**Kick-off: desktop robot arm for the robotics club**

The club teaches programming on screen, and members want to see their code move something. We will build one desktop robot arm this year, driven by hobby servos and commanded from a computer. Its standing job is to sort black and white chips.

What it must do:
- Pick up chips 3.3 mm thick that stand on edge, facing any way. Tell black from white and drop each on its heap, inside a 50 mm circle.
- Carry 20 g anywhere within its reach.
- Sort within 200 mm of its own centre, over a swing of at least 150°.
- For demonstrations, reach at least 420 mm from shoulder joint to finger tips when stretched out.
- Open its fingers at least 25 mm at the tips, for other small objects.

Where it lives:
- Indoors, on a wooden bench that may be drilled. Trays stand close round it, so its foot may cover at most 150 × 150 mm.
- Between sessions it stands free in a locker, 300 mm high and 350 mm deep inside.
- Members carry it between rooms: at most 800 g without the supply.

What it connects to:
- A USB port on any club computer.
- A regulated 5 V, 30 W supply, which we have.
- At least six servo outputs must stay free for later additions.

Money and making:
- Parts and materials should stay under €150, without the supply.
- Our members build it themselves. They are woodworkers and electronics hobbyists, with nothing that turns or mills metal. A broken part must be replaceable in one club evening.

Please come back with a layout, the loads on each joint, and an open list of anything that falls short.

## Design

**What 20 g costs at full stretch**

The brief holds two load cases. In sorting, the fingers hang plumb close to the base, for hours. In demonstrations the arm lies stretched out level, and everything pulls on the shoulder.

The reach comes first. A parallel linkage could keep the hand plumb and save a servo at the wrist. But with links of 155 and 172 mm and a plumb hand, the tips get less than 350 mm out from the shoulder joint, and the brief wants 420. So the wrist gets its own pitch servo. In line, the arm measures 155 + 172 + 64.5 + 87 = 478.5 mm. Two links also fold into the locker; a single link of that length doesn't.

A chip may face any way, so the hand must also roll. With base, shoulder, elbow and grip, that makes six axes.

I estimate the upper arm at 125 g, forearm 62 g, wrist 64 g and gripper 26 g, servos included. Stretched level, their centres lie about 117, 290, 355 and 425 mm out, with the chip at 470 mm. The shoulder then holds 0.74 N m. An ordinary standard-size servo stalls at 0.54 N m, and I count half of that as steady. One servo can't lift this arm. The price aim speaks for one cheap type for all main joints, but even two of them on the shoulder would hold only 0.54 N m steady, 0.2 too little. So base, shoulder and elbow have a metal-geared type of 55 g that stalls at 0.8 N m, and the wrist has the ordinary one. The shoulder gets two: 1.6 N m at stall, 0.8 steady.

The elbow sees 0.34 N m stretched, against 0.4 steady. In sorting, with the forearm level and the hand plumb, it holds 62 g at 135 mm and 110 g at about 165 mm: 0.26 N m. An ordinary servo, with 0.27 steady, would have very little margin there. Wrist pitch needs 0.07 N m at most and roll about 0.01. The base lifts nothing; it only accelerates about 0.025 kg m², and 0.4 N m gives 16 rad/s², so speeds must be ramped.

**Two servos on one shoulder**

Back to back, the two servos would put the arm's plates at least 91 mm apart and turn in opposite senses, so one would need a mirrored signal. I set them one behind the other, facing the same way. The gap between the plates is then 53 mm, and both servos take the same command. The price is that the far plate must rise through the middle of the turntable.

Both servos lie on their sides in one 6 mm plywood riser. A channel 1.5 mm deep locates the cases and a cross slot locates each pair of ears. Cutting these in one set-up brings the two axes into line. The riser's thickness is set by the plate's heel, which sweeps 12.9 mm about an axis 14.5 mm above the lower disc, leaving 1.6 mm. A 4 mm riser would let it strike the disc.

The upper disc is split into a near and a far half, with the far plate passing between them. Each half clamps one servo with two M3 × 40 bolts.

**Plates, and what holds them**

With no metalworking, the links are 4 mm plywood, routed flat. For a single arm that needs no moulds, and a broken link can be recut from sheet. Inside corners have radii of 1.25 mm or more for the cutter. Each link plate bolts to a round servo horn with four M2 bolts, and the horn's 8 mm rim centres it in an 8.2 mm hole.

The upper arm is two plates with a pine cross block between them. The elbow servo sits in the far plate. The forearm is one tapered plate on the elbow horn, with no bearing opposite. Between the elbow horn and the wrist servo it narrows to 15 × 4 mm; if the roll servo stalls with the hand plumb, 0.54 N m bends it sideways at 540 / 40 = 13.5 MPa. Birch plywood takes about 60 MPa along its face grain but only some 10 across, so the grain must run lengthwise.

The roll servo is clamped between the wrist plate and a cheek. The wrist plate's neck is only 9 mm wide, so a doubler is glued behind it against twist. That stall still shears the two at 540 / (0.21 × 8³) = 5 MPa, and cross plies can part at about 3: the neck must be widened.

**A foot of 150 mm under a 478 mm arm**

The stand is a plywood deck on two pine blocks, 116 × 116 mm. The blocks are 28 mm high, so the base servo hangs through the deck with 5.3 mm left below it.

Stretched out, 0.74 N m over 7.3 N of total weight puts the centre of gravity 102 mm from the base axis. Standing free would take a foot about 204 mm wide, or a total of some 1.4 kg on this one. The brief forbids both. Instead, four wood screws come up through the bench into the blocks.

The base servo's own output carries the whole arm. Stretched, 0.74 N m on the spline's root, 5.4 mm across with a 3 mm bore, gives about 53 MPa. A turntable bearing would relieve it. I leave it out for price. But 53 MPa is close to the yield of nylon that has taken up moisture, which would leave no margin. So the base servo has a metal output shaft and an aluminium horn, for which 53 MPa is little: steel yields above 200. The shoulder and elbow servos have the same.

**Holding and reading a chip**

If both fingers moved, the colour sensor would move too. I fix one jaw and glue the sensor to it, in a notch of its rubber pad, 1.5 mm from the gripped chip. This jaw is 3 mm ABS, sawn, as a laser would draw poisonous fumes from it, and bent hot. The other is printed in PETG and sits directly on a micro servo's horn, strapped behind the fixed jaw. Half of its 0.15 N m stall torque gives 1.4 N at the tips, 54 mm out; a 20 g chip needs about 0.2 N at a friction of 0.5. The moving finger leans in by 3.3°, so the pads lie parallel on a 3.3 mm chip.

**Boards and leads**

The controller is etched and soldered by the members. Two demultiplexers give 16 outputs. All seven servos stalled draw about 5.8 A, within the supply's 6 A, if the metal-geared ones keep to their specified 0.85 A. Two diodes feed the logic from USB or the supply, so a sagging servo rail doesn't reset it. The sensor's comparator sits on the far stand block, where the arm needn't carry it.

The leads run openly along the links through glued clips. They have a bow of slack for the shoulder and a coil for the base. Ties on the turntable and the controller take the arm's pull before it reaches a plug.

**Order of assembly**

Every servo is centred before its horn goes on. Stand, base servo and boards come first, then lower disc, riser and far shoulder servo. The far plate must be screwed on before the near servo goes in, because only about 7 mm remains between them. Forearm and cross block follow, and the near plate closes the arm. Wrist, gripper and leads come last. The near shoulder servo can later be changed without loosening the far one.

**Check against the brief**

- 20 g anywhere in reach: not shown yet at the shoulder, to be tested. Stretched, it needs 0.74 of 2 × 0.8 / 2 = 0.8 N m steady, on estimated masses and only if both servos pull alike; the elbow holds 0.34 of 0.4. In sorting the elbow holds 0.26. These sums leave out the leads' weight; the 0.06 N m left at the shoulder carries some 25 g of them halfway out. If trimming the two servos to each other isn't enough, the shoulder needs a balance spring.
- Reach: met, 478 mm for 420. Sorting within 200 mm: met, the cycle picks about 170 mm out. Swing: met, 180° for 150°. Opening: met, about 32 mm at the tips for 25.
- Chips facing any way: to be tested. The hand rolls through 180°, which is just enough, with nothing to spare for a servo that turns a few degrees less: such a one must be exchanged.
- Black or white, and the 50 mm circle: to be tested. One degree at the base is 3.5 mm at 200 mm, but play in the other joints adds to it.
- Foot: met on the bench itself, 116 × 116 mm, but missed above it. There the controller's plugs and leads reach about 55 mm beyond it at the back, and the comparator's leads about 16 mm at one side, so no tray can stand close there. Front to back that makes 171 mm: may the back stay free of trays, as the arm sorts only in front? If not, the controller and its plugs need a new layout within 150 mm. Locker: met, about 255 mm high and 270 mm deep when folded, for 300 and 350.
- Standing free when parked: to be tested. In the folded pose the centre of gravity lies about 12 mm behind the base axis, and the foot reaches 62 mm back, but without power only the gears' friction holds that pose: if it sinks, it needs a strap.
- Mass: met on an estimate of 720 g for 800, to be weighed.
- 5 V, 30 W: open. The servos take 5.8 A with every one stalled, at 0.85 A for each main servo. At an ordinary servo's 300°/s, the four strong ones would make that 5.8 + 4 × 0.85 × (0.8 / 0.54 − 1) = 7.4 A, over the supply's 6 A. So they are specified for 200°/s, enough for a cycle in which their fastest swing is 95° in a second: a motor of the same power then gives 0.54 × 300 / 200 = 0.81 N m for the same 0.85 A. Whether a servo on sale keeps to that must be measured before all four are bought. USB: to be tested with the finished controller. Free outputs: met, nine for six; but only 0.2 A is left when all seven stall, so servos on them need a supply of their own.
- €150: not costed, to be priced before buying. Plywood links, home-made boards and no separate bearings serve it; the metal-geared servos, which give up the one cheap type, count against it.
- Repair in one evening: to be tested. Made by members: open for the moving jaw. Has the club a printer? If not, it must be redrawn for the saw.

Two weak spots stay open: the one-sided elbow, which needs a bearing opposite if its play spoils the drop, and joints without brakes, so the arm can sink when power goes: it needs that spring, or a rest. The fuses guard against a shorted lead, not against one jammed servo, which can overheat and burn: that guard is missed. Each servo needs its own electronic cut-off for when it stays near stall, set in a jam test; a resettable fuse trips surely only at about twice the current it holds, and a stall is no more than twice the steady rating. The cut-off's circuit, its delay and its room on the controller have to be worked out.

The cut-offs and the wider neck aren't in the model that follows. To do:

1. Before release: buy one metal-geared servo and measure its stall torque and current, then buy the other three.
2. Before release: design, fit and try the seven cut-offs.
3. Before release: widen the wrist plate's neck and its doubler.
4. Meanwhile: settle the trays and the printer with the club.

design.py (build123d, millimetres) builds the pieces and their assembly, and ends with product, the parts list, where each made piece names the folder of its shop programs. Its other words: bodies: what moves as one, the first standing still; joins: how the copies of a body hold; joints: a tree, each at 0 in the pose drawn; after: joints that move first; flexible: thin and springy; cables: drawn only; order: each copy with the way it comes from, and how far; show: about six seconds of the product at work; stands: false if it is held, hung or bolted down; mounted: what a wall, door or bench holds; in_place: wound, tied or threaded where it sits; yearly: how many are made in a year; spec: the ratings, loads, sizes and flows of such a product; drives: what moves each axis; tools: tool points with their payload. Part 1 of 2:

FILE: design.py
"""USB: a home-built desktop arm of plywood plates, moved by seven hobby servos."""

import math

from build123d import *


YAW = -3
UPPER_L, UPPER_ANGLE = 155, 145
FORE_L, FORE_ANGLE = 172, 23
WRIST_ANGLE = 10
ROLL_DROP = 64.5  # from the wrist axis to the roll horn's face

# Plywood
PLY = 4
EDGE_R = 1  # eased corners
M2_HOLE, M3_HOLE = 2.2, 3.2
PILOT = 2  # for 2.9 and 3 mm screws
M3_SINK = 6.8  # for a countersunk M3 screw
M3_WASHER, M2_WASHER = (M3_HOLE, 7, 0.5), (M2_HOLE, 5, 0.3)  # bore, outside, thickness
WASHER_T, HORN_WASHER_T = M3_WASHER[2], M2_WASHER[2]
FIT = 0.2  # of a seat or pilot in plywood

# Standard-size hobby servo: the ears' underside is z = 0, the output's axis is z, the lead leaves at +x
SERVO_L, SERVO_W, SERVO_R = 40.4, 20, 1.5
SERVO_UP, SERVO_DOWN = 10, 26.7
SERVO_NOSE = 10.1  # from the axis to the nearer end
SERVO_MID = SERVO_NOSE - SERVO_L / 2
SERVO_SEAMS = (-2, -23.5)
SERVO_STEP = (7, 2.5)  # the gear cover is lower over the motor
GEAR_BULGE_D, GEAR_BULGE_X, GEAR_PIN_D, GEAR_PIN_X = 15, -20, 3, -11  # it bulges round the first gear, and has a boss over the middle gears' pin
EARS_L, EAR_T, EAR_HOLE, EAR_SLOT = 54.5, 2.5, 4.4, 2.4
EAR_PITCH = (49.5, 10)
COLLAR_D, COLLAR_H = 13, 2
SPLINE_D, SPLINE_TEETH, SPLINE_H, SPLINE_TOP = 5.9, 25, 4, 17
OUTPUT_FOOT, OUTPUT_THREAD = 8, 7.5
CASE_SCREW_PITCH = (35, 14.6)
LEAD_Z, GROMMET = 4 - SERVO_DOWN, (1.2, 4.2, 3)
HORN_D, HORN_T, HORN_HUB, HORN_FACE, HORN_CIRCLE = 25, 2.5, 9, 19, 16
HORN_PILOT, HORN_PILOT_H, HORN_RECESS = 8, 1, 6  # the rim round the centre screw centres the link
CENTRE_HOLE = HORN_PILOT + FIT
WINDOW, WINDOW_R = (41, 20.6), 1.6  # fits the standard servo case
LEAD_NOTCH = (2, 4.8)  # lets the lead's grommet through
SEAT_DEPTH, SEAT_R = 1.5, 1.25  # a servo on its side lies in a channel for its case, crossed by a slot for its ears
SEAT_W, SEAT_SLOT = SERVO_L + FIT, EAR_T + FIT
RUN_OUT = 3  # of a channel or slot beyond the edge

# Micro servo, laid out like the standard one
MICRO_L, MICRO_W, MICRO_UP, MICRO_DOWN, MICRO_NOSE = 22.8, 12.2, 6.8, 15.9, 6.1
MICRO_MID = MICRO_NOSE - MICRO_L / 2
MICRO_EARS_L, MICRO_EAR_PITCH = 32.3, 27.8
MICRO_COLLAR_D, MICRO_COLLAR_H, MICRO_GEAR_D = 11.6, 4, 5.6
MICRO_SPLINE_D, MICRO_TEETH, MICRO_SPLINE_H, MICRO_SPLINE_TOP = 4.8, 21, 2.5, 13.9
MICRO_FOOT, MICRO_THREAD = 8, 5
MICRO_HORN_T, MICRO_HORN_HUB, MICRO_HORN_FACE, MICRO_HORN_L = 1.5, 7, 15.1, 17.5
MICRO_HORN_HOLES = (7, 14)
MICRO_LEAD_Z, MICRO_SEAMS = 4 - MICRO_DOWN, (-1.5, -13.5)

# Stand
STAND, STAND_X = 116, -4
BLOCK_W, BLOCK_H = 22, 28
DECK_TOP = BLOCK_H + PLY
BLOCK_Y = (STAND - BLOCK_W) / 2
DECK_SCREW_D, DECK_SCREW_L, DECK_PILOT_DEPTH = 3, 20, 18
BENCH_PILOT, BENCH_DEPTH, BENCH_PITCH = 2.2, 22, 98  # four 3.5 mm wood screws come up through the bench, one near each end of each block

# Turntable
DISC_D, DISC_FLAT = 116, -52.5
DISC_Z = DECK_TOP + HORN_FACE
HEAD_BORE, HEAD_DEPTH = 4.5, 1.8  # sinks the horn bolts below the arm's sweep
RISER_T = 6
SHOULDER_Z = DISC_Z + PLY + RISER_T - SEAT_DEPTH + SERVO_W / 2
UPPER_DISC_Z = SHOULDER_Z + SERVO_W / 2
NEAR_Y, PLATE_PITCH = -52, 57  # the near plate's face, and the step to the far one
FAR_Y = NEAR_Y + PLATE_PITCH
SHOULDER_SERVO_Y = [y + PLY + HORN_FACE for y in (NEAR_Y, FAR_Y)]
CLAMP_PITCH, CLAMP_OFFSET = 48, 7  # a bolt at each end of a case, behind the ears
RISER_W, RISER_NEAR, RISER_FAR = 59, SHOULDER_SERVO_Y[0] - SERVO_UP, 50  # one riser seats both shoulder servos, so that their axes are in line
RISER_NOTCH, RISER_BRIDGE = (-3, 17), 16  # the far plate's heel and horn turn in a notch, open to the rear
RISER_GROOVE = (8, 3.5)  # width and depth: lets the far plate lie level over the bridge

# Upper arm
UPPER_START, UPPER_NECK, UPPER_HEAD, UPPER_END = -10, 129, 147, 205
UPPER_W, UPPER_HEAD_W, UPPER_START_R, UPPER_BLEND_R = 20, 38, 3, 6
CROSS_AT, CROSS_L, CROSS_W = 119, 32, PLATE_PITCH - PLY
CROSS_SCREW_D, CROSS_SCREW_L, CROSS_PILOT, CROSS_PILOT_DEPTH = 3.5, 20, 2.2, 18

# Forearm
FORE_Y = FAR_Y - HORN_FACE - PLY
FORE_OUTLINE = [(-16, -9), (8, -9), (17, -6), (115, -7), (133, -11), (143, -16), (194, -16), (194, 17), (130, 17), (38, 9), (-16, 9)]
FORE_R = 6.5

# Wrist
WRIST_Y = FORE_Y + PLY + HORN_FACE
ROLL_Y = WRIST_Y + PLY - SEAT_DEPTH + SERVO_W / 2
CHEEK_Y = ROLL_Y + SERVO_W / 2
WRIST_REAR, WRIST_FRONT, WRIST_TOP, WRIST_BOTTOM = -48, 19, -16, -51
LUG = 13  # from the wrist axis to the lug's top and back
LUG_OUTLINE = [(WRIST_FRONT, WRIST_TOP - LUG), (WRIST_FRONT, -2), (11, LUG), (-LUG, LUG), (-LUG, WRIST_TOP - LUG)]
LUG_R, LUG_NECK = 5, 10
LUG_SLIT = 3.2  # as wide as the router bit needs
DOUBLER, DOUBLER_TOP = (8, 25), -3  # glued behind the lug's neck, which the roll servo would twist
CHEEK_SHIFT = (2, 2)  # the cheek sits a little further forward and higher
WRIST_BOLTS = [(14, -31), (-41, -31)]  # the rear one, beyond the case, has a spacer as long as the case is wide
WRIST_SEAT_TOP = WRIST_TOP + 0.5  # the seat runs out into the slit

# Gripper: x runs across the fingers and y back along them, from the middle of the roll horn
JAW_T, JAW_BEND_R, JAW_R = 3, 3, 1.5
JAW_SKEW = 6
JAW_OFFSET = 17  # from the roll axis to the fixed jaw's face
FLANGE_W, FLANGE_REACH = 24, 12
JAW_BACK, JAW_WAIST = -17, 6
FINGER_BACK, FINGER_FRONT, FINGER_TIP = 12, 22, -87
JAW_OUTLINE = [(JAW_BACK, -9), (JAW_BACK, -42), (1, -42), (5, -49), (FINGER_BACK, -55), (FINGER_BACK, FINGER_TIP),
               (FINGER_FRONT, FINGER_TIP), (FINGER_FRONT, -46), (12, -28), (JAW_WAIST, -26), (JAW_WAIST, -15)]
JAW_AXIS = -35
WEB_W, WEB_T, WEB_HOLE = 10, 4, 2.4  # the moving jaw's web on the horn
FINGER_ROOT, WEB_END = -53, -56  # where the moving finger starts, and where the web has tapered into it, behind the pad's face
JAW_RAKE = 3.3  # the moving finger leans in: the tips meet when shut, and the pads lie parallel on a 3.3 mm chip
PAD_W, PAD_L, PAD_T, PAD_GAP = 10, 26, 3, 0.2
PAD_PROUD = (1, 2)  # the pads stand out beyond the fingers' front and tip
PAD_GROOVE, PAD_GROOVE_PITCH = 0.3, 3
SENSOR, SENSOR_AT = (2.7, 3.4, 1.5), -84
SENSOR_PLAY, SENSOR_LEAD_X, SENSOR_WIRE_D = 0.3, -5, 0.8
TIE_W, TIE_T, TIE_AT, TIE_HEAD = 3.6, 1.2, -23, (4.6, 6.2, 6.4)

# Controller board, about its own middle
PCB_T, SPACER_D, SPACER_H = 1.6, 6, 4
BOARD, BOARD_X, BOARD_R = (55, 102), -60.5, 1
BOARD_HOLES = [(23.5, -BLOCK_Y), (23.5, BLOCK_Y), (4.5, -23), (4.5, 23)]  # two over the blocks, two between them
PIN_PITCH, PIN_SIDE, PIN_HOLE, PIN_OUT, PIN_TAIL = 2.54, 0.64, 1, 6, 3  # 0.1 inch headers
HEADER_X, CHANNELS = -22, 16
HEADER_FACE = -2 * PIN_PITCH - 1.5  # the headers are angled: the plugs lie behind the board, below the upper arm's sweep
CHANNEL_Y = [43 - k * PIN_PITCH for k in range(CHANNELS)]
INTERRUPT_Y = [CHANNEL_Y[-1] - k * PIN_PITCH for k in (2, 3)]
PLUG, CONTACT_GAP = (7.9, 2.5, 14), 0.6

# Comparator board, on the far block's outer face, where it is no load on the arm
SENSE_BOARD, SENSE_PILOT_DEPTH = (40, 22), 18
SENSE_HOLES = [(-15.5, 0), (15.5, 0)]
SENSE_PADS = (5, -8), (-5, 8)  # the middle pads of the lead and of the sensor's cable

# Leads, with their clips and ties
WIRE_D = 1.2
LEAD_TIE = (2.5, 1)  # width and thickness of the strap
LEAD_TIE_AT, LEAD_TIE_ROOM = (-38, -22), 3  # holds the sensor's cable on the wrist cheek
DISC_TIE_AT, DISC_TIE_ROOM = (-22, -29), 4.2  # anchors the arm's leads on the turntable
BOARD_TIE_AT, BOARD_TIE_ROOM = (-23.5, -11), (10, 4.2)  # anchors all leads ahead of their plugs
CLIP, CLIP_WALL = (10, 12, 5), 1  # each holds two leads, under the cross block, behind the forearm or on the lower disc
FORE_CLIP_AT, CROSS_CLIP_Z = (105, 7.5), (8, 21, 34)
DISC_CLIP_X, DISC_CLIP_Y = -32, (20, -18)
UP = (Align.CENTER, Align.CENTER, Align.MIN)
DOWN = (Align.CENTER, Align.CENTER, Align.MAX)


def grid(pitch, x=0):
    return [(x + i * pitch[0] / 2, j * pitch[1] / 2) for i in (-1, 1) for j in (-1, 1)]


def turned(point, angle):
    c, s = math.cos(math.radians(angle)), math.sin(math.radians(angle))
    return point[0] * c - point[1] * s, point[0] * s + point[1] * c


EAR_HOLES = grid(EAR_PITCH, SERVO_MID)
HORN_HOLES = [turned((HORN_CIRCLE / 2, 0), a) for a in (0, 90, 180, 270)]
FORE_BOLTS = [(FORE_L + x, y) for x, y in EAR_HOLES]
CLAMP_BOLTS = [(-SERVO_MID + i * CLAMP_PITCH / 2, y + CLAMP_OFFSET) for y in SHOULDER_SERVO_Y for i in (-1, 1)]
# Each block takes a board screw through the deck at the rear, and a deck screw as far from its front end
DECK_SCREWS = [(2 * STAND_X - BOARD_X - x, y) for x, y in BOARD_HOLES[:2]]
BLOCK_PILOTS = [i * (DECK_SCREWS[0][0] - STAND_X) for i in (-1, 1)]
BENCH_PILOTS = [i * BENCH_PITCH / 2 for i in (-1, 1)]
# Pockets: x and y of the middle, size along x and y, depth
RISER_POCKETS = [(-SERVO_MID, (RISER_NEAR + RISER_FAR) / 2, SEAT_W, RISER_FAR - RISER_NEAR + 2 * RUN_OUT, SEAT_DEPTH),
                 *((-SERVO_MID, y - EAR_T / 2, RISER_W + 2 * RUN_OUT, SEAT_SLOT, SEAT_DEPTH) for y in SHOULDER_SERVO_Y),
                 ((RISER_BRIDGE + RISER_W / 2 - SERVO_MID) / 2, FAR_Y + PLY / 2, RISER_W / 2 - SERVO_MID - RISER_BRIDGE + 2 * RUN_OUT, *RISER_GROOVE)]
WRIST_POCKETS = [(SERVO_MID, (WRIST_SEAT_TOP + WRIST_BOTTOM - RUN_OUT) / 2, SEAT_W, WRIST_SEAT_TOP - WRIST_BOTTOM + RUN_OUT, SEAT_DEPTH),
                 ((WRIST_REAR + WRIST_FRONT) / 2, HORN_FACE - ROLL_DROP - EAR_T / 2, WRIST_FRONT - WRIST_REAR + 2 * RUN_OUT, SEAT_SLOT, SEAT_DEPTH)]
PAD_X, PAD_Y = FINGER_FRONT + PAD_PROUD[0] - PAD_W / 2, FINGER_TIP - PAD_PROUD[1]
SENSOR_NOTCH = (SENSOR[0] + 2 * SENSOR_PLAY, PAD_Y + PAD_L - SENSOR_AT + SENSOR[1] / 2 + 2 * SENSOR_PLAY)
JAW_HORN_X = JAW_BACK + MICRO_DOWN + MICRO_HORN_FACE
BLADE_DEPTH = JAW_T + 2 * PAD_T + PAD_GAP  # from the fixed jaw's face to the moving finger, at the pads' tips


# ---------------------------------------------------------------- shared features
def servo_window():
    with BuildSketch() as window:
        with Locations((SERVO_MID, 0)):
            RectangleRounded(*WINDOW, WINDOW_R)
        with Locations((SERVO_MID + WINDOW[0] / 2, 0)):
            RectangleRounded(2 * LEAD_NOTCH[0], LEAD_NOTCH[1], WINDOW_R)
        with Locations(*EAR_HOLES):
            Circle(M3_HOLE / 2)
    return window.sketch


def horn_holes():
    with BuildSketch() as holes:
        Circle(CENTRE_HOLE / 2)
        with Locations(*[turned(p, 45) for p in HORN_HOLES]):
            Circle(M2_HOLE / 2)
    return holes.sketch


def pocket(x, y, length, width, z):
    with BuildSketch(Plane.XY.offset(z)) as outline:
        with Locations((x, y)):
            RectangleRounded(length, width, SEAT_R)
    return outline.sketch


def spline(d, teeth):
    with BuildSketch() as star:
        Polygon(*[turned((d / 2 - 0.25 * (k % 2), 0), 180 * k / teeth) for k in range(2 * teeth)], align=None)
    return star.sketch


# ---------------------------------------------------------------- stand
def make_stand_block():
    """Both blocks are drilled alike; the far one carries the comparator board."""
    with BuildPart() as block:
        Box(STAND, BLOCK_W, BLOCK_H, align=UP)
        with Locations(*[(x, 0, BLOCK_H) for x in BLOCK_PILOTS]):
            Hole(PILOT / 2, DECK_PILOT_DEPTH)
        with Locations(*[Plane((x, 0, 0), z_dir=(0, 0, -1)) for x in BENCH_PILOTS]):
            Hole(BENCH_PILOT / 2, BENCH_DEPTH)
        with Locations(*[Plane((x, BLOCK_W / 2, BLOCK_H / 2), z_dir=(0, 1, 0)) for x, _ in SENSE_HOLES]):
            Hole(PILOT / 2, SENSE_PILOT_DEPTH)
    return block.part


def make_deck():
    with BuildPart() as deck:
        with BuildSketch():
            with Locations((STAND_X, 0)):
                RectangleRounded(STAND, STAND, EDGE_R)
            add(servo_window(), rotation=180, mode=Mode.SUBTRACT)
            with Locations(*[(BOARD_X + x, y) for x, y in BOARD_HOLES]):
                Circle(M3_HOLE / 2, mode=Mode.SUBTRACT)
        extrude(amount=PLY)
        with Locations(*[(x, y, PLY) for x, y in DECK_SCREWS]):
            CounterSinkHole(M3_HOLE / 2, DECK_SCREW_D, counter_sink_angle=90)
    return deck.part


# ---------------------------------------------------------------- turntable
def disc_band(y0, y1):
    """What lies of the disc between two chords, with the holes of the clamp bolts."""
    with BuildSketch() as band:
        Circle(DISC_D / 2)
        with Locations((0, (y0 + y1) / 2)):
            Rectangle(2 * DISC_D, y1 - y0, mode=Mode.INTERSECT)
        fillet([v for v in band.vertices() if min(abs(v.Y - y0), abs(v.Y - y1)) < 0.01], EDGE_R)
        with Locations(*CLAMP_BOLTS):
            Circle(M3_HOLE / 2, mode=Mode.SUBTRACT)
    return band.sketch


def make_lower_disc():
    with BuildPart() as disc:
        with BuildSketch():
            add(disc_band(DISC_FLAT, DISC_D))
            Circle(CENTRE_HOLE / 2, mode=Mode.SUBTRACT)
        extrude(amount=PLY)
        with Locations(*[(*turned(p, 45), PLY) for p in HORN_HOLES]):
            CounterBoreHole(M2_HOLE / 2, HEAD_BORE / 2, HEAD_DEPTH)
    return disc.part


def make_riser():
    with BuildPart() as riser:
        with BuildSketch() as outline:
            with Locations((-SERVO_MID, RISER_NEAR)):
                Rectangle(RISER_W, RISER_FAR - RISER_NEAR, align=(Align.CENTER, Align.MIN))
            with Locations((RISER_BRIDGE, RISER_NOTCH[0])):
                Rectangle(RISER_W, RISER_NOTCH[1] - RISER_NOTCH[0], align=(Align.MAX, Align.MIN), mode=Mode.SUBTRACT)
            fillet(outline.vertices(), WINDOW_R)
            with Locations(*CLAMP_BOLTS):
                Circle(M3_HOLE / 2, mode=Mode.SUBTRACT)
        extrude(amount=RISER_T)
        for *size, depth in RISER_POCKETS:
            extrude(pocket(*size, RISER_T), amount=-depth, mode=Mode.SUBTRACT)
    return riser.part


def make_upper_disc_near():
    with BuildPart() as half:
        with BuildSketch():
            add(disc_band(RISER_NEAR, SHOULDER_SERVO_Y[0] + SERVO_DOWN))
            with Locations(DISC_TIE_AT):
                Circle(M3_HOLE / 2, mode=Mode.SUBTRACT)
        extrude(amount=PLY)
    return half.part


def make_upper_disc_far():
    with BuildPart() as half:
        extrude(disc_band(SHOULDER_SERVO_Y[1] - SERVO_UP, DISC_D), amount=PLY, dir=(0, 0, 1))
    return half.part


# ---------------------------------------------------------------- upper arm and forearm
def upper_arm_blank():
    edge = [(UPPER_START, UPPER_W / 2), (UPPER_NECK, UPPER_W / 2), (UPPER_HEAD, UPPER_HEAD_W / 2), (UPPER_END, UPPER_HEAD_W / 2)]
    with BuildSketch() as blank:
        Polygon(*[(x, -y) for x, y in edge], *edge[::-1], align=None)
        fillet(blank.vertices().filter_by_position(Axis.X, UPPER_NECK, UPPER_HEAD), UPPER_BLEND_R)
        fillet(blank.vertices().group_by(Axis.X)[0], UPPER_START_R)
        fillet(blank.vertices().group_by(Axis.X)[-1], EDGE_R)
        add(horn_holes(), mode=Mode.SUBTRACT)
    return blank.sketch


def make_upper_arm_near():
    with BuildPart() as plate:
        extrude(upper_arm_blank(), amount=PLY, dir=(0, 0, 1))
        with Locations((CROSS_AT, 0, PLY)):
            CounterSinkHole(CROSS_SCREW_D / 2 + 0.1, CROSS_SCREW_D, counter_sink_angle=90)
    return plate.part


def make_upper_arm_far():
    with BuildPart() as plate:
        with BuildSketch():
            add(upper_arm_blank())
            with Locations((UPPER_L, 0)):
                add(servo_window(), rotation=180, mode=Mode.SUBTRACT)
        extrude(amount=PLY)
        with Locations((CROSS_AT, 0, PLY)):
            CounterSinkHole(CROSS_SCREW_D / 2 + 0.1, CROSS_SCREW_D, counter_sink_angle=90)
    return plate.part


def make_cross_block():
    with BuildPart() as block:
        Box(CROSS_L, UPPER_W, CROSS_W)
        with Locations(Plane.XY.offset(CROSS_W / 2), Plane.YX.offset(CROSS_W / 2)):
            Hole(CROSS_PILOT / 2, CROSS_PILOT_DEPTH)
    return block.part


def make_forearm():
    with BuildPart() as plate:
        with BuildSketch() as outline:
            Polygon(*FORE_OUTLINE, align=None)
            fillet(outline.vertices(), FORE_R)
            add(horn_holes(), mode=Mode.SUBTRACT)
            with Locations((FORE_L, 0)):
                add(servo_window(), mode=Mode.SUBTRACT)
        extrude(amount=PLY)
        with Locations(*[(x, y, PLY) for x, y in FORE_BOLTS]):  # the wrist servo's through bolts lie flush in front
            CounterSinkHole(M3_HOLE / 2, M3_SINK / 2, counter_sink_angle=90)
    return plate.part


# ---------------------------------------------------------------- wrist
def wrist_blank(shift=(0, 0)):
    with BuildSketch() as blank:
        with Locations((WRIST_REAR + shift[0], WRIST_BOTTOM + shift[1])):
            RectangleRounded(WRIST_FRONT - WRIST_REAR, WRIST_TOP - WRIST_BOTTOM, EDGE_R, align=Align.MIN)
        with Locations(*WRIST_BOLTS):
            Circle(M3_HOLE / 2, mode=Mode.SUBTRACT)
    return blank.sketch


def make_wrist_plate():
    with BuildPart() as plate:
        with BuildSketch() as outline:
            Polygon(*LUG_OUTLINE, align=None)
            fillet(outline.vertices().filter_by_position(Axis.Y, WRIST_TOP, -WRIST_TOP), LUG_R)
            add(wrist_blank())
            with Locations((LUG_NECK, WRIST_TOP)):
                SlotOverall(WRIST_FRONT - WRIST_REAR, LUG_SLIT, align=(Align.MAX, Align.MIN), mode=Mode.SUBTRACT)
            add(horn_holes(), mode=Mode.SUBTRACT)
        extrude(amount=PLY)
        for *size, depth in WRIST_POCKETS:  # the seats of roll servo and spacer are in the back
            extrude(pocket(*size, 0), amount=depth, mode=Mode.SUBTRACT)
        with Locations(WRIST_BOLTS[1]):
            Hole((SPACER_D + FIT) / 2, SEAT_DEPTH)
    return plate.part


def make_lug_doubler():
    with BuildPart() as doubler:
        with BuildSketch():
            RectangleRounded(*DOUBLER, EDGE_R, align=Align.MAX)
        extrude(amount=PLY)
    return doubler.part


def make_wrist_cheek():
    with BuildPart() as cheek:
        with BuildSketch():
            add(wrist_blank(CHEEK_SHIFT))
            with Locations(LEAD_TIE_AT):
                Circle(M3_HOLE / 2, mode=Mode.SUBTRACT)
        extrude(amount=PLY)
    return cheek.part


# ---------------------------------------------------------------- gripper
def fixed_jaw_blade():
    """The fixed jaw below its bend."""
    root = -JAW_BEND_R - JAW_T
    with BuildSketch() as blade:
        Polygon((-FLANGE_W / 2, root), *[turned(p, JAW_SKEW) for p in JAW_OUTLINE], (FLANGE_W / 2, root), align=None)
        fillet(blade.vertices().filter_by_position(Axis.Y, 2 * FINGER_TIP, root - 1), JAW_R)
    return blade.sketch


def fixed_jaw_flange():
    """The fixed jaw beyond its bend, about the roll axis."""
    with BuildSketch() as flange:
        with Locations((0, FLANGE_REACH)):
            Rectangle(FLANGE_W, FLANGE_REACH + JAW_OFFSET - JAW_BEND_R - JAW_T, align=(Align.CENTER, Align.MAX))
        fillet(flange.vertices().group_by(Axis.Y)[-1], JAW_R)
        add(horn_holes(), mode=Mode.SUBTRACT)
    return flange.sketch


def bend_section():
    with BuildSketch() as section:
        Circle(JAW_BEND_R + JAW_T)
        Circle(JAW_BEND_R, mode=Mode.SUBTRACT)
        Rectangle(JAW_BEND_R + JAW_T, JAW_BEND_R + JAW_T, align=Align.MIN, mode=Mode.INTERSECT)
    return section.sketch


def make_fixed_jaw():
    outer = JAW_BEND_R + JAW_T
    with BuildPart() as jaw:
        extrude(fixed_jaw_blade(), amount=JAW_T, dir=(0, 0, -1))
        with BuildSketch(Plane((0, -outer, -outer), (0, 1, 0), (1, 0, 0))):
            add(bend_section())
        extrude(amount=FLANGE_W / 2, both=True)
        with BuildSketch(Plane((0, 0, -JAW_OFFSET), (1, 0, 0), (0, 1, 0))):
            add(fixed_jaw_flange())
        extrude(amount=-JAW_T)
    return jaw.part


def finger_depth(y):
    """How far the moving finger's inner face lies behind the fixed jaw's face."""
    return BLADE_DEPTH + (y - PAD_Y) * math.tan(math.radians(JAW_RAKE))


def make_moving_jaw():
    axis = JAW_T + MICRO_W / 2
    inner, outer = axis - WEB_W / 2, axis + WEB_W / 2
    tip = finger_depth(FINGER_TIP)
    horn_face = Plane((JAW_HORN_X, 0, 0), (0, 0, -1), (1, 0, 0))  # x is the depth behind the fixed jaw's face
    with BuildPart() as jaw:
        with BuildSketch(horn_face) as finger:
            Polygon((finger_depth(FINGER_ROOT), FINGER_ROOT), (tip, FINGER_TIP), (tip + JAW_T, FINGER_TIP), (outer, WEB_END), (outer, FINGER_ROOT), align=None)
            fillet(finger.vertices().group_by(Axis.Y)[0].sort_by(Axis.X)[-1], JAW_R)
        extrude(amount=FINGER_FRONT - JAW_HORN_X)
        with BuildSketch(horn_face):
            Polygon((inner, JAW_AXIS), (inner, JAW_AXIS - MICRO_HORN_HOLES[1]), (finger_depth(WEB_END), WEB_END), (outer, WEB_END), (outer, JAW_AXIS), align=None)
            with Locations((axis, JAW_AXIS)):
                Circle(WEB_W / 2)
                Circle(HEAD_BORE / 2, mode=Mode.SUBTRACT)
                with Locations(*[(0, -r) for r in MICRO_HORN_HOLES]):
                    Circle(WEB_HOLE / 2, mode=Mode.SUBTRACT)
        extrude(amount=WEB_T)
    return jaw.part


PAD_GROOVES = [k * PAD_GROOVE_PITCH for k in range(1, PAD_L // PAD_GROOVE_PITCH)]


def pad(notched):
    with BuildPart() as rubber:
        with BuildSketch():
            RectangleRounded(PAD_W, PAD_L, JAW_R, align=(Align.CENTER, Align.MIN))
            if notched:
                with Locations((0, PAD_L)):
                    RectangleRounded(SENSOR_NOTCH[0], 2 * SENSOR_NOTCH[1], EDGE_R, mode=Mode.SUBTRACT)
        extrude(amount=PAD_T)
        with Locations(*[(0, y, PAD_T) for y in PAD_GROOVES]):
            Box(PAD_W, PAD_GROOVE, PAD_GROOVE, align=DOWN, mode=Mode.SUBTRACT)
    return rubber.part


def make_jaw_pad():
    return pad(False)


def make_sensor_pad():
    return pad(True)


# ---------------------------------------------------------------- boards
HEADER_Y = [*CHANNEL_Y, *INTERRUPT_Y]
BANK = CHANNELS // 2  # channels on one demultiplexer and one fuse
PLUGGED = [*range(3), *range(BANK, BANK + 4), len(HEADER_Y) - 1]  # seven servos and the comparator
PINS = [k * PIN_PITCH for k in (-1, 0, 1)]


def make_controller_board():
    with BuildPart() as board:
        with BuildSketch():
            RectangleRounded(*BOARD, BOARD_R)
            with Locations(*BOARD_HOLES, BOARD_TIE_AT):
                Circle(M3_HOLE / 2, mode=Mode.SUBTRACT)
            with Locations(*[(HEADER_X + x, y) for y in HEADER_Y for x in PINS]):
                Circle(PIN_HOLE / 2, mode=Mode.SUBTRACT)
        extrude(amount=PCB_T)
    return board.part


def make_comparator_board():
    with BuildPart() as board:
        with BuildSketch():
            RectangleRounded(*SENSE_BOARD, BOARD_R)
            with Locations(*SENSE_HOLES):
                Circle(M3_HOLE / 2, mode=Mode.SUBTRACT)
            with Locations(*[(x + step, y) for x, y in SENSE_PADS for step in PINS]):
                Circle(PIN_HOLE / 2, mode=Mode.SUBTRACT)
        extrude(amount=PCB_T)
    return board.part


# ---------------------------------------------------------------- bought: servos
def make_servo_case():
    tail = SERVO_NOSE - SERVO_L
    with BuildPart() as case:
        with BuildSketch(Plane.XY.offset(-SERVO_DOWN)):
            with Locations((SERVO_MID, 0)):
                RectangleRounded(SERVO_L, SERVO_W, SERVO_R)
        extrude(amount=SERVO_DOWN + SERVO_UP)
        chamfer(case.edges().group_by(Axis.Z)[0] + case.edges().group_by(Axis.Z)[-1], 0.6)
        with BuildSketch(Plane.XZ):  # the gear cover steps down over the motor
            Polygon((tail, SERVO_UP - SERVO_STEP[1]), (tail + SERVO_STEP[0] - SERVO_STEP[1], SERVO_UP - SERVO_STEP[1]),
                    (tail + SERVO_STEP[0], SERVO_UP), (tail, SERVO_UP), align=None)
        extrude(amount=SERVO_W, both=True, mode=Mode.SUBTRACT)
        with Locations((GEAR_BULGE_X, 0, SERVO_UP - 0.5)):
            Cylinder(GEAR_BULGE_D / 2, SERVO_STEP[1], align=DOWN)
        with BuildSketch(*[Plane.XY.offset(z) for z in SERVO_SEAMS]):  # seams of gear cover and bottom lid
            with Locations((SERVO_MID, 0)):
                Rectangle(SERVO_L + 1, SERVO_W + 1)
                RectangleRounded(SERVO_L - 0.5, SERVO_W - 0.5, SERVO_R, mode=Mode.SUBTRACT)
        extrude(amount=0.3, mode=Mode.SUBTRACT)
        with BuildSketch():  # ears with open slots
            with Locations((SERVO_MID, 0)):
                RectangleRounded(EARS_L, SERVO_W - 1, SERVO_R)
            with Locations(*EAR_HOLES):
                Circle(EAR_HOLE / 2, mode=Mode.SUBTRACT)
            with Locations(*grid((EARS_L, EAR_PITCH[1]), SERVO_MID)):
                Rectangle(EAR_HOLE, EAR_SLOT, mode=Mode.SUBTRACT)
        extrude(amount=EAR_T)
        with BuildSketch(Plane.XZ):  # ribs on the ears
            with Locations((SERVO_MID, EAR_T)):
                Trapezoid(EARS_L, 2, 16, align=(Align.CENTER, Align.MIN))
        extrude(amount=0.6, both=True)
        with Locations((0, 0, SERVO_UP)):
            Cone(COLLAR_D / 2 + 1, COLLAR_D / 2, COLLAR_H, align=UP)
        with Locations((SERVO_MID - 4, 0, SERVO_UP)):  # the field for the label
            Box(12, SERVO_W - 4, 0.3, align=DOWN, mode=Mode.SUBTRACT)
        with Locations((GEAR_PIN_X, 0, SERVO_UP)):
            Cylinder(GEAR_PIN_D / 2, 0.3, align=DOWN)
        with Locations((0, 0, OUTPUT_FOOT)):
            Cylinder(SPLINE_D / 2 + 0.05, SERVO_UP, align=UP, mode=Mode.SUBTRACT)
        with Locations((SERVO_NOSE, 0, LEAD_Z + 1)):
            Box(*GROMMET, align=(Align.MIN, Align.CENTER, Align.CENTER))
        with Locations(*[(x, y, -SERVO_DOWN) for x, y in grid(CASE_SCREW_PITCH, SERVO_MID)]):
            Cylinder(1.7, 1.4, align=UP, mode=Mode.SUBTRACT)
            Cylinder(0.9, SERVO_DOWN, align=UP, mode=Mode.SUBTRACT)
    return case.part


def make_servo_case_screws():
    with BuildPart() as screws:
        with Locations(*[(x, y, -SERVO_DOWN) for x, y in grid(CASE_SCREW_PITCH, SERVO_MID)]):
            Cylinder(1.6, 1.4, align=UP)
            Cylinder(0.9, SERVO_DOWN, align=UP)
            Box(2, 0.5, 0.7, align=UP, mode=Mode.SUBTRACT)
            Box(0.5, 2, 0.7, align=UP, mode=Mode.SUBTRACT)
    return screws.part


def output_shaft(d, teeth, foot, top, height, screw, depth):
    with BuildPart() as shaft:
        with Locations((0, 0, foot)):
            Cylinder(d / 2, top - height - foot, align=UP)
        with BuildSketch(Plane.XY.offset(top - height)):
            add(spline(d - 0.02, teeth))
        extrude(amount=height)
        with Locations((0, 0, top)):
            Hole(screw / 2, depth)
    return shaft.part


def make_servo_output():
    return output_shaft(SPLINE_D, SPLINE_TEETH, OUTPUT_FOOT, SPLINE_TOP, SPLINE_H, 3, OUTPUT_THREAD)


def make_servo_horn():
    with BuildPart() as horn:
        with Locations((0, 0, HORN_FACE)):
            Cylinder(HORN_D / 2, HORN_T, align=DOWN)
            Cylinder(HORN_HUB / 2, HORN_FACE - SPLINE_TOP + SPLINE_H, align=DOWN)
            Hole(M3_HOLE / 2)
            with Locations(*HORN_HOLES):
                Hole(M2_HOLE / 2)
        with BuildSketch(Plane.XY.offset(HORN_FACE)):
            Circle(HORN_PILOT / 2)
            Circle(HORN_RECESS / 2, mode=Mode.SUBTRACT)
        extrude(amount=HORN_PILOT_H)
        chamfer(horn.edges().group_by(Axis.Z)[-1].sort_by(SortBy.RADIUS)[-1], 0.3)
        with BuildSketch(Plane.XY.offset(SPLINE_TOP)):  # 25-tooth servo spline
            add(spline(SPLINE_D - 0.02, SPLINE_TEETH))
        extrude(amount=-SPLINE_H, mode=Mode.SUBTRACT)
    return horn.part


def make_micro_servo_case():
    with BuildPart() as case:
        with BuildSketch(Plane.XY.offset(-MICRO_DOWN)):
            with Locations((MICRO_MID, 0)):
                RectangleRounded(MICRO_L, MICRO_W, 0.6)
        extrude(amount=MICRO_DOWN + MICRO_UP)
        with BuildSketch(*[Plane.XY.offset(z) for z in MICRO_SEAMS]):  # seams of gear cover and bottom lid
            with Locations((MICRO_MID, 0)):
                Rectangle(MICRO_L + 1, MICRO_W + 1)
                RectangleRounded(MICRO_L - 0.4, MICRO_W - 0.4, 0.6, mode=Mode.SUBTRACT)
        extrude(amount=0.3, mode=Mode.SUBTRACT)
        with BuildSketch():
            with Locations((MICRO_MID, 0)):
                RectangleRounded(MICRO_EARS_L, MICRO_W, 1)
                with GridLocations(MICRO_EAR_PITCH, 0, 2, 1):
                    Circle(1, mode=Mode.SUBTRACT)
        extrude(amount=EAR_T)
        with BuildSketch(Plane.XY.offset(MICRO_UP)):
            Circle(MICRO_COLLAR_D / 2)
            with Locations((-MICRO_COLLAR_D / 2 - 0.8, 0)):
                Circle(MICRO_GEAR_D / 2)
        extrude(amount=MICRO_COLLAR_H)
        with Locations((0, 0, MICRO_FOOT)):
            Cylinder(MICRO_SPLINE_D / 2 + 0.05, MICRO_UP, align=UP, mode=Mode.SUBTRACT)
    return case.part


def make_micro_servo_output():
    return output_shaft(MICRO_SPLINE_D, MICRO_TEETH, MICRO_FOOT, MICRO_SPLINE_TOP, MICRO_SPLINE_H, 2, MICRO_THREAD)


def make_micro_servo_horn():
    with BuildPart() as horn:
        with BuildSketch(Plane.XY.offset(MICRO_HORN_FACE)):
            with Locations((MICRO_HORN_L / 2 - 1, 0)):
                SlotOverall(MICRO_HORN_L + 2, 5)
            with Locations(*[(r, 0) for r in MICRO_HORN_HOLES]):
                Circle(M2_HOLE / 2, mode=Mode.SUBTRACT)
        extrude(amount=-MICRO_HORN_T)
        with Locations((0, 0, MICRO_HORN_FACE)):
            Cylinder(MICRO_HORN_HUB / 2, MICRO_HORN_FACE - MICRO_SPLINE_TOP + MICRO_SPLINE_H, align=DOWN)
            Hole(M2_HOLE / 2)
        with BuildSketch(Plane.XY.offset(MICRO_SPLINE_TOP)):  # 21-tooth servo spline
            add(spline(MICRO_SPLINE_D - 0.02, MICRO_TEETH))
        extrude(amount=-MICRO_SPLINE_H, mode=Mode.SUBTRACT)
    return horn.part


# ---------------------------------------------------------------- bought: small parts
def make_cable_tie():
    """Drawn tight round the fixed jaw's waist, the micro servo and the sensor's cable."""
    servo_top, depth = JAW_BACK + MICRO_DOWN + MICRO_UP, JAW_T + MICRO_W
    with BuildPart() as tie:
        with BuildSketch(Plane.XZ) as loop:
            bundle = Polygon((JAW_BACK, 0), (JAW_BACK, -depth), (SENSOR_LEAD_X, -depth - 1.4), (servo_top, -depth), (JAW_WAIST, -JAW_T), (JAW_WAIST, 0), align=None)
            offset(amount=TIE_T)
            with Locations((JAW_BACK, -JAW_T)):
                RectangleRounded(TIE_HEAD[0], TIE_HEAD[2], 0.8, align=(Align.MAX, Align.CENTER))
            add(bundle, mode=Mode.SUBTRACT)
        extrude(amount=TIE_W / 2, both=True)
        with Locations((JAW_BACK - TIE_T, 0, -JAW_T)):
            Box(TIE_HEAD[0] - TIE_T, *TIE_HEAD[1:], align=(Align.MAX, Align.CENTER, Align.CENTER))
    return tie.part


def small_tie(bundle, head):
    """A strap drawn tight round that outline (y, z), about the hole that it passes; its head sits under the point head."""
    width, thick = LEAD_TIE
    with BuildPart() as tie:
        with BuildSketch(Plane.YZ):
            inside = Polygon(*bundle, align=None)
            offset(amount=thick)
            add(inside, mode=Mode.SUBTRACT)
        extrude(amount=width / 2, both=True)
        with Locations((0, *head)):
            Box(width + 2, width + 2, width + 1, align=DOWN)
    return tie.part


def edge_tie(edge, room):
    """Through a hole in plywood, over the edge, and round the leads that lie on the face z = 0."""
    hole = LEAD_TIE[1]
    return small_tie([(hole, PLY), (hole, 0), (hole + 0.5, -room), (edge - 0.5, -room), (edge, 0), (edge, PLY)], (edge / 2, -room))


def make_lead_tie():
    return edge_tie(WRIST_TOP + CHEEK_SHIFT[1] - LEAD_TIE_AT[1], LEAD_TIE_ROOM)


def make_disc_tie():
    return edge_tie(DISC_TIE_AT[1] - RISER_NEAR, DISC_TIE_ROOM)


def make_board_tie():
    """Through a hole in the controller board, and round the leads that run along its rear edge."""
    hole, edge = LEAD_TIE[1], BOARD_TIE_AT[0] + BOARD[0] / 2
    end, low, high = edge + BOARD_TIE_ROOM[0], (PCB_T - BOARD_TIE_ROOM[1]) / 2, (PCB_T + BOARD_TIE_ROOM[1]) / 2
    return small_tie([(hole, PCB_T), (hole, 0), (edge, low), (end, low), (end, high), (edge, high)], ((edge + end) / 2, low))


def make_lead_clip():
    """The leads run along x; they are pushed in through the gap at one side."""
    with BuildPart() as clip:
        with BuildSketch(Plane.YZ):
            RectangleRounded(*CLIP[1:], CLIP_WALL / 2, align=(Align.CENTER, Align.MIN))
            with Locations((0, CLIP[2] / 2)):
                Rectangle(CLIP[1] - 2 * CLIP_WALL, CLIP[2] - 2 * CLIP_WALL, mode=Mode.SUBTRACT)
            with Locations((CLIP[1] / 2, CLIP_WALL)):
                Rectangle(2 * CLIP_WALL, CLIP_WALL / 2, align=(Align.MAX, Align.MIN), mode=Mode.SUBTRACT)
        extrude(amount=CLIP[0] / 2, both=True)
    return clip.part


def make_reflective_sensor():
    with BuildPart() as sensor:
        Box(*SENSOR, align=UP)
        with Locations(*[(0, i * SENSOR[1] / 4, SENSOR[2]) for i in (-1, 1)]):  # emitter and receiver
            Box(1.6, 1.1, 0.2, align=DOWN, mode=Mode.SUBTRACT)
    return sensor.part


def make_header():
    """Three pins, one above the other, point to -x and bend down into the board; ground is the lowest."""
    with BuildPart() as header:
        with Locations((HEADER_FACE, 0, 0)):
            Box(PIN_PITCH, PIN_PITCH - 0.1, 3 * PIN_PITCH, align=(Align.MIN, Align.CENTER, Align.MIN))
        chamfer(header.edges().filter_by(Axis.X), 0.4)
        with BuildSketch(Plane.XZ):
            for k, x in enumerate(PINS):
                corner = (x + PIN_SIDE / 2, (k + 0.5) * PIN_PITCH + PIN_SIDE / 2)
                with Locations(corner):
                    Rectangle(PIN_SIDE, corner[1] + PIN_TAIL, align=Align.MAX)
                    Rectangle(corner[0] - HEADER_FACE + PIN_OUT, PIN_SIDE, align=Align.MAX)
        extrude(amount=PIN_SIDE / 2, both=True)
    return header.part


def make_servo_plug():
    with BuildPart() as plug:
        Box(*PLUG, align=UP)
        chamfer(plug.edges().filter_by(Axis.Z).group_by(Axis.Y)[0], 0.7)  # the bevels of a JR-type plug; a bare header takes it either way round, with 5 V on the middle pin
        with Locations(*[(x, 0, 0) for x in PINS]):
            Box(CONTACT_GAP, PIN_SIDE, PIN_OUT + 1, align=UP, mode=Mode.SUBTRACT)
        with Locations(*[(x, 0, PLUG[2]) for x in PINS]):
            Hole(0.8, 2)
    return plug.part


def ring(bore, outside, height):
    with BuildPart() as part:
        Cylinder(outside / 2, height, align=UP)
        Hole(bore / 2)
    return part.part


def lock_nut(d, flats, height, ring_top):
    with BuildPart() as part:
        with BuildSketch():
            RegularPolygon(flats / 2, 6, major_radius=False)
        extrude(amount=height)
        with Locations((0, 0, height)):
            Cone(0.475 * flats, 0.4 * flats, ring_top - height, align=UP)
        Hole(d / 2)
    return part.part


def make_clamp_bolt():
    with BuildPart() as bolt:
        with BuildSketch(Plane.XZ):
            Polygon((0, -40), (1.2, -40), (1.5, -39.7), (1.5, 0), (2.75, 0), (2.75, 2.7), (2.45, 3), (0, 3), align=None)
        revolve(axis=Axis.Z)
        with BuildSketch(Plane.XY.offset(3)):
            RegularPolygon(1.25, 6, major_radius=False)
        extrude(amount=-1.5, mode=Mode.SUBTRACT)
    return bolt.part


def make_countersunk_bolt():
    with BuildPart() as bolt:
        with BuildSketch(Plane.XZ):
            Polygon((0, -12), (1.2, -12), (1.5, -11.7), (1.5, -1.85), (3.35, 0), (0, 0), align=None)
        revolve(axis=Axis.Z)
        with BuildSketch():
            RegularPolygon(1, 6, major_radius=False)
        extrude(amount=-1.1, mode=Mode.SUBTRACT)
    return bolt.part


def screw(d, length, head, high, point=0):
    """A cross-recessed pan head of that height; countersunk if it has none. Tapping and wood screws have a point."""
    tip = [(0.1 * d, -length), (d / 2, point - length)] if point else [(0.4 * d, -length), (d / 2, 0.1 * d - length)]
    top = [(d / 2, 0), (head / 2, 0), (head / 2, 0.45 * high), (0.3 * head, high)] if high else [(d / 2, (d - head) / 2), (head / 2, 0)]
    with BuildPart() as part:
        with BuildSketch(Plane.XZ):
            Polygon((0, -length), *tip, *top, (0, high), align=None)
        revolve(axis=Axis.Z)
        with Locations((0, 0, high)):
            Box(0.5 * head, 0.22 * d, 0.4 * d, align=DOWN, mode=Mode.SUBTRACT)
            Box(0.22 * d, 0.5 * head, 0.4 * d, align=DOWN, mode=Mode.SUBTRACT)
    return part.part


# ---------------------------------------------------------------- where things lie
# A link's frame has x along the link, y across it in the arm's plane, and z toward the near side.
FLIP, HALF_TURN = Rot(180, 0, 0), Rot(0, 0, 180)
TABLE = Location()
ARM = Rot(0, 0, YAW)
UPPER = ARM * Pos(0, 0, SHOULDER_Z) * Rot(90, 0, 0) * Rot(0, 0, UPPER_ANGLE)
FORE = UPPER * Pos(UPPER_L, 0, 0) * Rot(0, 0, FORE_ANGLE - UPPER_ANGLE)
WRIST = FORE * Pos(FORE_L, 0, 0) * Rot(0, 0, WRIST_ANGLE - FORE_ANGLE)
HAND = WRIST * Pos(0, -ROLL_DROP, JAW_OFFSET - ROLL_Y)
FINGERS = HAND * Rot(0, 0, JAW_SKEW)
CONTROLLER = Pos(BOARD_X, 0, DECK_TOP + SPACER_H)
COMPARATOR = Pos(STAND_X, STAND / 2 + SPACER_H, BLOCK_H / 2) * Rot(-90, 0, 0)

BASE_SERVO = Pos(0, 0, DECK_TOP) * HALF_TURN
NEAR_SERVO, FAR_SERVO = (ARM * Pos(0, y, SHOULDER_Z) * Rot(90, 0, 0) * HALF_TURN for y in SHOULDER_SERVO_Y)
ELBOW_SERVO = UPPER * Pos(UPPER_L, 0, -FAR_Y) * HALF_TURN
WRIST_SERVO = FORE * Pos(FORE_L, 0, -FORE_Y - PLY) * FLIP
ROLL_SERVO = WRIST * Pos(0, HORN_FACE - ROLL_DROP, -ROLL_Y) * Rot(90, 0, 0)
GRIP_SERVO = FINGERS * Plane((JAW_BACK + MICRO_DOWN, JAW_AXIS, -JAW_T - MICRO_W / 2), (0, -1, 0), (1, 0, 0)).location
SERVOS = [BASE_SERVO, NEAR_SERVO, FAR_SERVO, ELBOW_SERVO, WRIST_SERVO, ROLL_SERVO]
STRONG = 4  # the first four, at base, shoulder and elbow, are metal-geared; the wrist's two are the ordinary type
HORNS = [BASE_SERVO * Rot(0, 0, YAW + 45), NEAR_SERVO * Rot(0, 0, UPPER_ANGLE + 45), FAR_SERVO * Rot(0, 0, UPPER_ANGLE + 45),
         ELBOW_SERVO * Rot(0, 0, FORE_ANGLE - UPPER_ANGLE + 45), WRIST_SERVO * Rot(0, 0, FORE_ANGLE - WRIST_ANGLE + 45), ROLL_SERVO * Rot(0, 0, 45)]
BASE_BOLTS, NEAR_BOLTS, FAR_BOLTS, ELBOW_BOLTS, LUG_BOLTS, ROLL_BOLTS = ([horn * Pos(x, y, HORN_FACE) for x, y in HORN_HOLES] for horn in HORNS)
PLATE_BOLTS = [*NEAR_BOLTS, *FAR_BOLTS, *ELBOW_BOLTS, *LUG_BOLTS]
JAW_BOLTS = [GRIP_SERVO * Pos(r, 0, MICRO_HORN_FACE) for r in MICRO_HORN_HOLES]
EARS = [servo * Pos(x, y, EAR_T) for servo in (BASE_SERVO, ELBOW_SERVO, WRIST_SERVO) for x, y in EAR_HOLES]
EAR_BACKS = [place * Pos(0, 0, -EAR_T - PLY) * FLIP for place in EARS]
CLAMP_HEADS = [*(ARM * Pos(x, y, UPPER_DISC_Z + PLY) for x, y in CLAMP_BOLTS), *(WRIST * Pos(x, y, -CHEEK_Y - PLY) * FLIP for x, y in WRIST_BOLTS)]
CLAMP_NUTS = [*(ARM * Pos(x, y, DISC_Z) * FLIP for x, y in CLAMP_BOLTS), *(WRIST * Pos(x, y, -WRIST_Y) for x, y in WRIST_BOLTS)]
ON_WASHER = Pos(0, 0, WASHER_T)
BOARD_SEATS = [*(CONTROLLER * Pos(*p) for p in BOARD_HOLES), *(COMPARATOR * Pos(*p) for p in SENSE_HOLES)]
HEADERS = [CONTROLLER * Pos(HEADER_X, y, PCB_T) for y in HEADER_Y]
PLUGS = [HEADERS[k] * Plane((HEADER_FACE, 0, 1.5 * PIN_PITCH), (0, 0, 1), (-1, 0, 0)).location for k in PLUGGED]


def spot(frame, x=0, y=0, z=0):
    return list((frame * Pos(x, y, z)).position)


def way(frame, x=0, y=0, z=1):
    return list((frame * Pos(x, y, z)).position - frame.position)


if __name__ == "__main__":
    block, header, plug, clip = make_stand_block(), make_header(), make_servo_plug(), make_lead_clip()
    case, case_screws, output, horn = make_servo_case(), make_servo_case_screws(), make_servo_output(), make_servo_horn()
    m2_nut, m3_nut = lock_nut(2, 4, 1.6, 2.2), lock_nut(3, 5.5, 2.4, 4)
    m2x5, m2x8, m2x10 = (screw(2, length, 4, 1.6) for length in (5, 8, 10))
    m3x8, m3x12, m3x16, m3x35 = (screw(3, length, 5.6, 2.4) for length in (8, 12, 16, 35))
    tapping = screw(2.9, 22, 5.5, 2.4, point=2.3)
    countersunk, m3x40 = make_countersunk_bolt(), make_clamp_bolt()
    deck_screw = screw(DECK_SCREW_D, DECK_SCREW_L, 2 * DECK_SCREW_D, 0, point=3.6)
    cross_screw = screw(CROSS_SCREW_D, CROSS_SCREW_L, 2 * CROSS_SCREW_D, 0, point=4.2)
    washer, horn_washer, spacer = ring(*M3_WASHER), ring(*M2_WASHER), ring(M3_HOLE, SPACER_D, SPACER_H)
    assembly = Compound(children=[
        *[Pos(STAND_X, y, 0) * block for y in (-BLOCK_Y, BLOCK_Y)],  # Stand block
        Pos(0, 0, BLOCK_H) * make_deck(),  # Deck-1
        *[Pos(x, y, DECK_TOP) * deck_screw for x, y in DECK_SCREWS],  # Deck screw
        CONTROLLER * make_controller_board(),  # Controller board-1
        *[place * header for place in HEADERS],  # Pin header
        *[place * plug for place in PLUGS],  # Servo plug
        COMPARATOR * make_comparator_board(),  # Comparator board-1
        *[place * Pos(0, 0, -SPACER_H) * spacer for place in BOARD_SEATS],  # Board spacer
        *[place * Pos(0, 0, PCB_T) * tapping for place in BOARD_SEATS[:2] + BOARD_SEATS[4:]],  # Board screw
        *[place * Pos(0, 0, PCB_T) * m3x16 for place in BOARD_SEATS[2:4]],  # Board bolt
        *[place * Pos(0, 0, -SPACER_H - PLY) * FLIP * m3_nut for place in BOARD_SEATS[2:4]],  # Board nut
        CONTROLLER * Pos(*BOARD_TIE_AT) * Rot(0, 0, 90) * make_board_tie(),  # Board tie-1
        *[place * case for place in SERVOS[:STRONG]],  # Servo case
        *[place * case for place in SERVOS[STRONG:]],  # Wrist servo case
        *[place * case_screws for place in SERVOS[:STRONG]],  # Servo case screws
        *[place * case_screws for place in SERVOS[STRONG:]],  # Wrist servo case screws
        *[place * output for place in HORNS[:STRONG]],  # Servo output
        *[place * output for place in HORNS[STRONG:]],  # Wrist servo output
        *[place * horn for place in HORNS[:STRONG]],  # Servo horn
        *[place * horn for place in HORNS[STRONG:]],  # Wrist servo horn
        *[place * Pos(0, 0, HORN_FACE) * m3x8 for place in HORNS],  # Centre screw
        *[place * washer for place in EARS + EAR_BACKS[:8]],  # Ear washer
        *[place * ON_WASHER * m3x12 for place in EARS[:8]],  # Ear bolt
        *[place * countersunk for place in EAR_BACKS[8:]],  # Ear screw
        *[place * ON_WASHER * m3_nut for place in EAR_BACKS[:8] + EARS[8:]],  # Ear nut
        ARM * Pos(0, 0, DISC_Z) * make_lower_disc(),  # Lower disc-1
        ARM * Pos(0, 0, DISC_Z + PLY) * make_riser(),  # Riser-1
        ARM * Pos(0, 0, UPPER_DISC_Z) * make_upper_disc_near(),  # Upper disc near half-1
        ARM * Pos(0, 0, UPPER_DISC_Z) * make_upper_disc_far(),  # Upper disc far half-1
        ARM * Pos(*DISC_TIE_AT, UPPER_DISC_Z + PLY) * FLIP * make_disc_tie(),  # Disc tie-1
        *[place * washer for place in CLAMP_HEADS + CLAMP_NUTS],  # Clamp washer
        *[place * ON_WASHER * m3x40 for place in CLAMP_HEADS[:4]],  # Clamp bolt
        *[place * ON_WASHER * m3x35 for place in CLAMP_HEADS[4:]],  # Wrist bolt
        *[place * ON_WASHER * m3_nut for place in CLAMP_NUTS],  # Clamp nut
        UPPER * Pos(0, 0, -NEAR_Y - PLY) * make_upper_arm_near(),  # Upper arm near plate-1
        UPPER * Pos(0, 0, -FAR_Y) * FLIP * make_upper_arm_far(),  # Upper arm far plate-1
        UPPER * Pos(CROSS_AT, 0, CROSS_W / 2 - FAR_Y) * make_cross_block(),  # Cross block-1
        UPPER * Pos(CROSS_AT, 0, -NEAR_Y) * cross_screw,  # Cross block screw-1
        UPPER * Pos(CROSS_AT, 0, -FAR_Y - PLY) * FLIP * cross_screw,  # Cross block screw-2
        *[UPPER * Pos(CROSS_AT, UPPER_W / 2, z) * Rot(-90, 0, 0) * clip for z in CROSS_CLIP_Z],  # Lead clip
        FORE * Pos(0, 0, -FORE_Y - PLY) * make_forearm(),  # Forearm-1
        FORE * Pos(*FORE_CLIP_AT, -FORE_Y - PLY) * FLIP * clip,  # Lead clip-4
        *[ARM * Pos(DISC_CLIP_X, y, DISC_Z + PLY) * Rot(0, 0, 90) * clip for y in DISC_CLIP_Y],  # Lead clip
        WRIST * Pos(0, 0, -WRIST_Y - PLY) * make_wrist_plate(),  # Wrist plate-1

        WRIST * Pos(WRIST_FRONT, DOUBLER_TOP, -WRIST_Y - 2 * PLY) * make_lug_doubler(),  # Lug doubler-1
        WRIST * Pos(0, 0, -CHEEK_Y - PLY) * make_wrist_cheek(),  # Wrist cheek-1
        WRIST * Pos(*LEAD_TIE_AT, -CHEEK_Y - PLY) * make_lead_tie(),  # Lead tie-1
        WRIST * Pos(*WRIST_BOLTS[1], -CHEEK_Y) * ring(M3_HOLE, SPACER_D, SERVO_W),  # Wrist spacer-1
        HAND * make_fixed_jaw(),  # Fixed jaw-1
        FINGERS * Pos(PAD_X, PAD_Y, -JAW_T) * Rot(0, 180, 0) * make_sensor_pad(),  # Sensor pad-1
        FINGERS * Pos(PAD_X, SENSOR_AT, -JAW_T) * FLIP * make_reflective_sensor(),  # Reflective sensor-1
        GRIP_SERVO * make_micro_servo_case(),  # Micro servo case-1
        FINGERS * Pos(0, TIE_AT, 0) * make_cable_tie(),  # Cable tie-1
        GRIP_SERVO * make_micro_servo_output(),  # Micro servo output-1
        GRIP_SERVO * make_micro_servo_horn(),  # Micro servo horn-1
        GRIP_SERVO * Pos(0, 0, MICRO_HORN_FACE) * m2x5,  # Micro centre screw-1
        FINGERS * make_moving_jaw(),  # Moving jaw-1
        FINGERS * Pos(PAD_X, PAD_Y, -BLADE_DEPTH) * Rot(-JAW_RAKE, 0, 0) * make_jaw_pad(),  # Jaw pad-1
        *[place * Pos(0, 0, PLY - HEAD_DEPTH) * m2x8 for place in BASE_BOLTS],  # Short horn bolt
        *[place * Pos(0, 0, -HORN_T) * FLIP * m2x8 for place in ROLL_BOLTS],  # Short horn bolt
        *[place * Pos(0, 0, -HORN_T) * FLIP * m2x10 for place in PLATE_BOLTS],  # Horn bolt
        *[place * Pos(0, 0, -MICRO_HORN_T) * FLIP * m2x10 for place in JAW_BOLTS],  # Horn bolt
        *[place * Pos(0, 0, PLY) * horn_washer for place in PLATE_BOLTS],  # Horn washer
        *[place * Pos(0, 0, PLY + HORN_WASHER_T) * m2_nut for place in PLATE_BOLTS],  # Horn nut
        *[place * Pos(0, 0, WEB_T) * m2_nut for place in JAW_BOLTS],  # Horn nut
        *[place * Pos(0, 0, -HORN_T) * FLIP * m2_nut for place in BASE_BOLTS],  # Horn nut
        *[place * Pos(0, 0, JAW_T) * m2_nut for place in ROLL_BOLTS],  # Horn nut
    ])


# ---------------------------------------------------------------- product
def named(piece, first, last=None):
    return [f"{piece}-{k}" for k in range(first, (last or first) + 1)]


def servo_type(k):
    """The type of servo k, and its number within that type."""
    return ("Servo", k) if k <= STRONG else ("Wrist servo", k - STRONG)


def servo(k):
    name, n = servo_type(k)
    return [f"{name} case-{n}", f"{name} case screws-{n}"]


def shaft(k):
    name, n = servo_type(k)
    return [f"{name} output-{n}", f"{name} horn-{n}", f"Centre screw-{k}"]


def ear_bolts(first):
    """Four bolts with a washer under each head and nut."""
    return [named(piece, k, k + 3) for piece, k in (("Ear washer", first), ("Ear bolt", first), ("Ear washer", first + len(EARS)), ("Ear nut", first))]


def clamp_bolts(first, bolts):
    """Two bolts with a washer under each head and nut."""
    return [named("Clamp washer", first, first + 1), bolts, named("Clamp washer", first + len(CLAMP_HEADS), first + len(CLAMP_HEADS) + 1), named("Clamp nut", first, first + 1)]


def horn_bolts(first):
    return [named(piece, first, first + 3) for piece in ("Horn bolt", "Horn washer", "Horn nut")]


def put(copies, frame=TABLE, sign=1, travel=30):
    return {"put": [copies] if isinstance(copies, str) else copies, "from": way(frame, z=sign), "travel": travel}


def put_servo(k, frame, sign=1, travel=45):
    return put([*servo(k), shaft(k)[0]], frame, sign, travel)


def put_bolts(sets, frame, travel=30):
    washers, bolts, nut_washers, nuts = sets
    return [put(washers, frame), put(bolts, frame, travel=travel), put(nut_washers, frame, -1, travel=8), put(nuts, frame, -1, travel=8)]


def horn_group(name, plate, horn, frame, bolts, *washers_and_nuts, side=-1):
    """A horn is bolted to its plate on the bench; side is where the bolts' heads lie."""
    return {"group": name, "steps": [{"put": [plate]}, put(horn, frame, -1), put(bolts, frame, side), *(put(copies, frame, -side) for copies in washers_and_nuts)]}


def hinge(name, on, moves, frame, sign, travel):
    return {"name": name, "type": "hinge", "on": on, "moves": moves, "at": spot(frame, z=SERVO_UP), "axis": way(frame, z=sign), "range": travel}


def drive(joint, k, count=1):
    stall, speed = (STALL, 200) if k <= STRONG else (WRIST_STALL, 300)
    return {"joint": joint, "by": [servo(k)[0], shaft(k)[0]], "rated": count * stall / 2, "peak": count * stall, "speed": speed}


def plywood(folder):
    return {"folder": folder, "material": "plywood", "finish": "maple"}
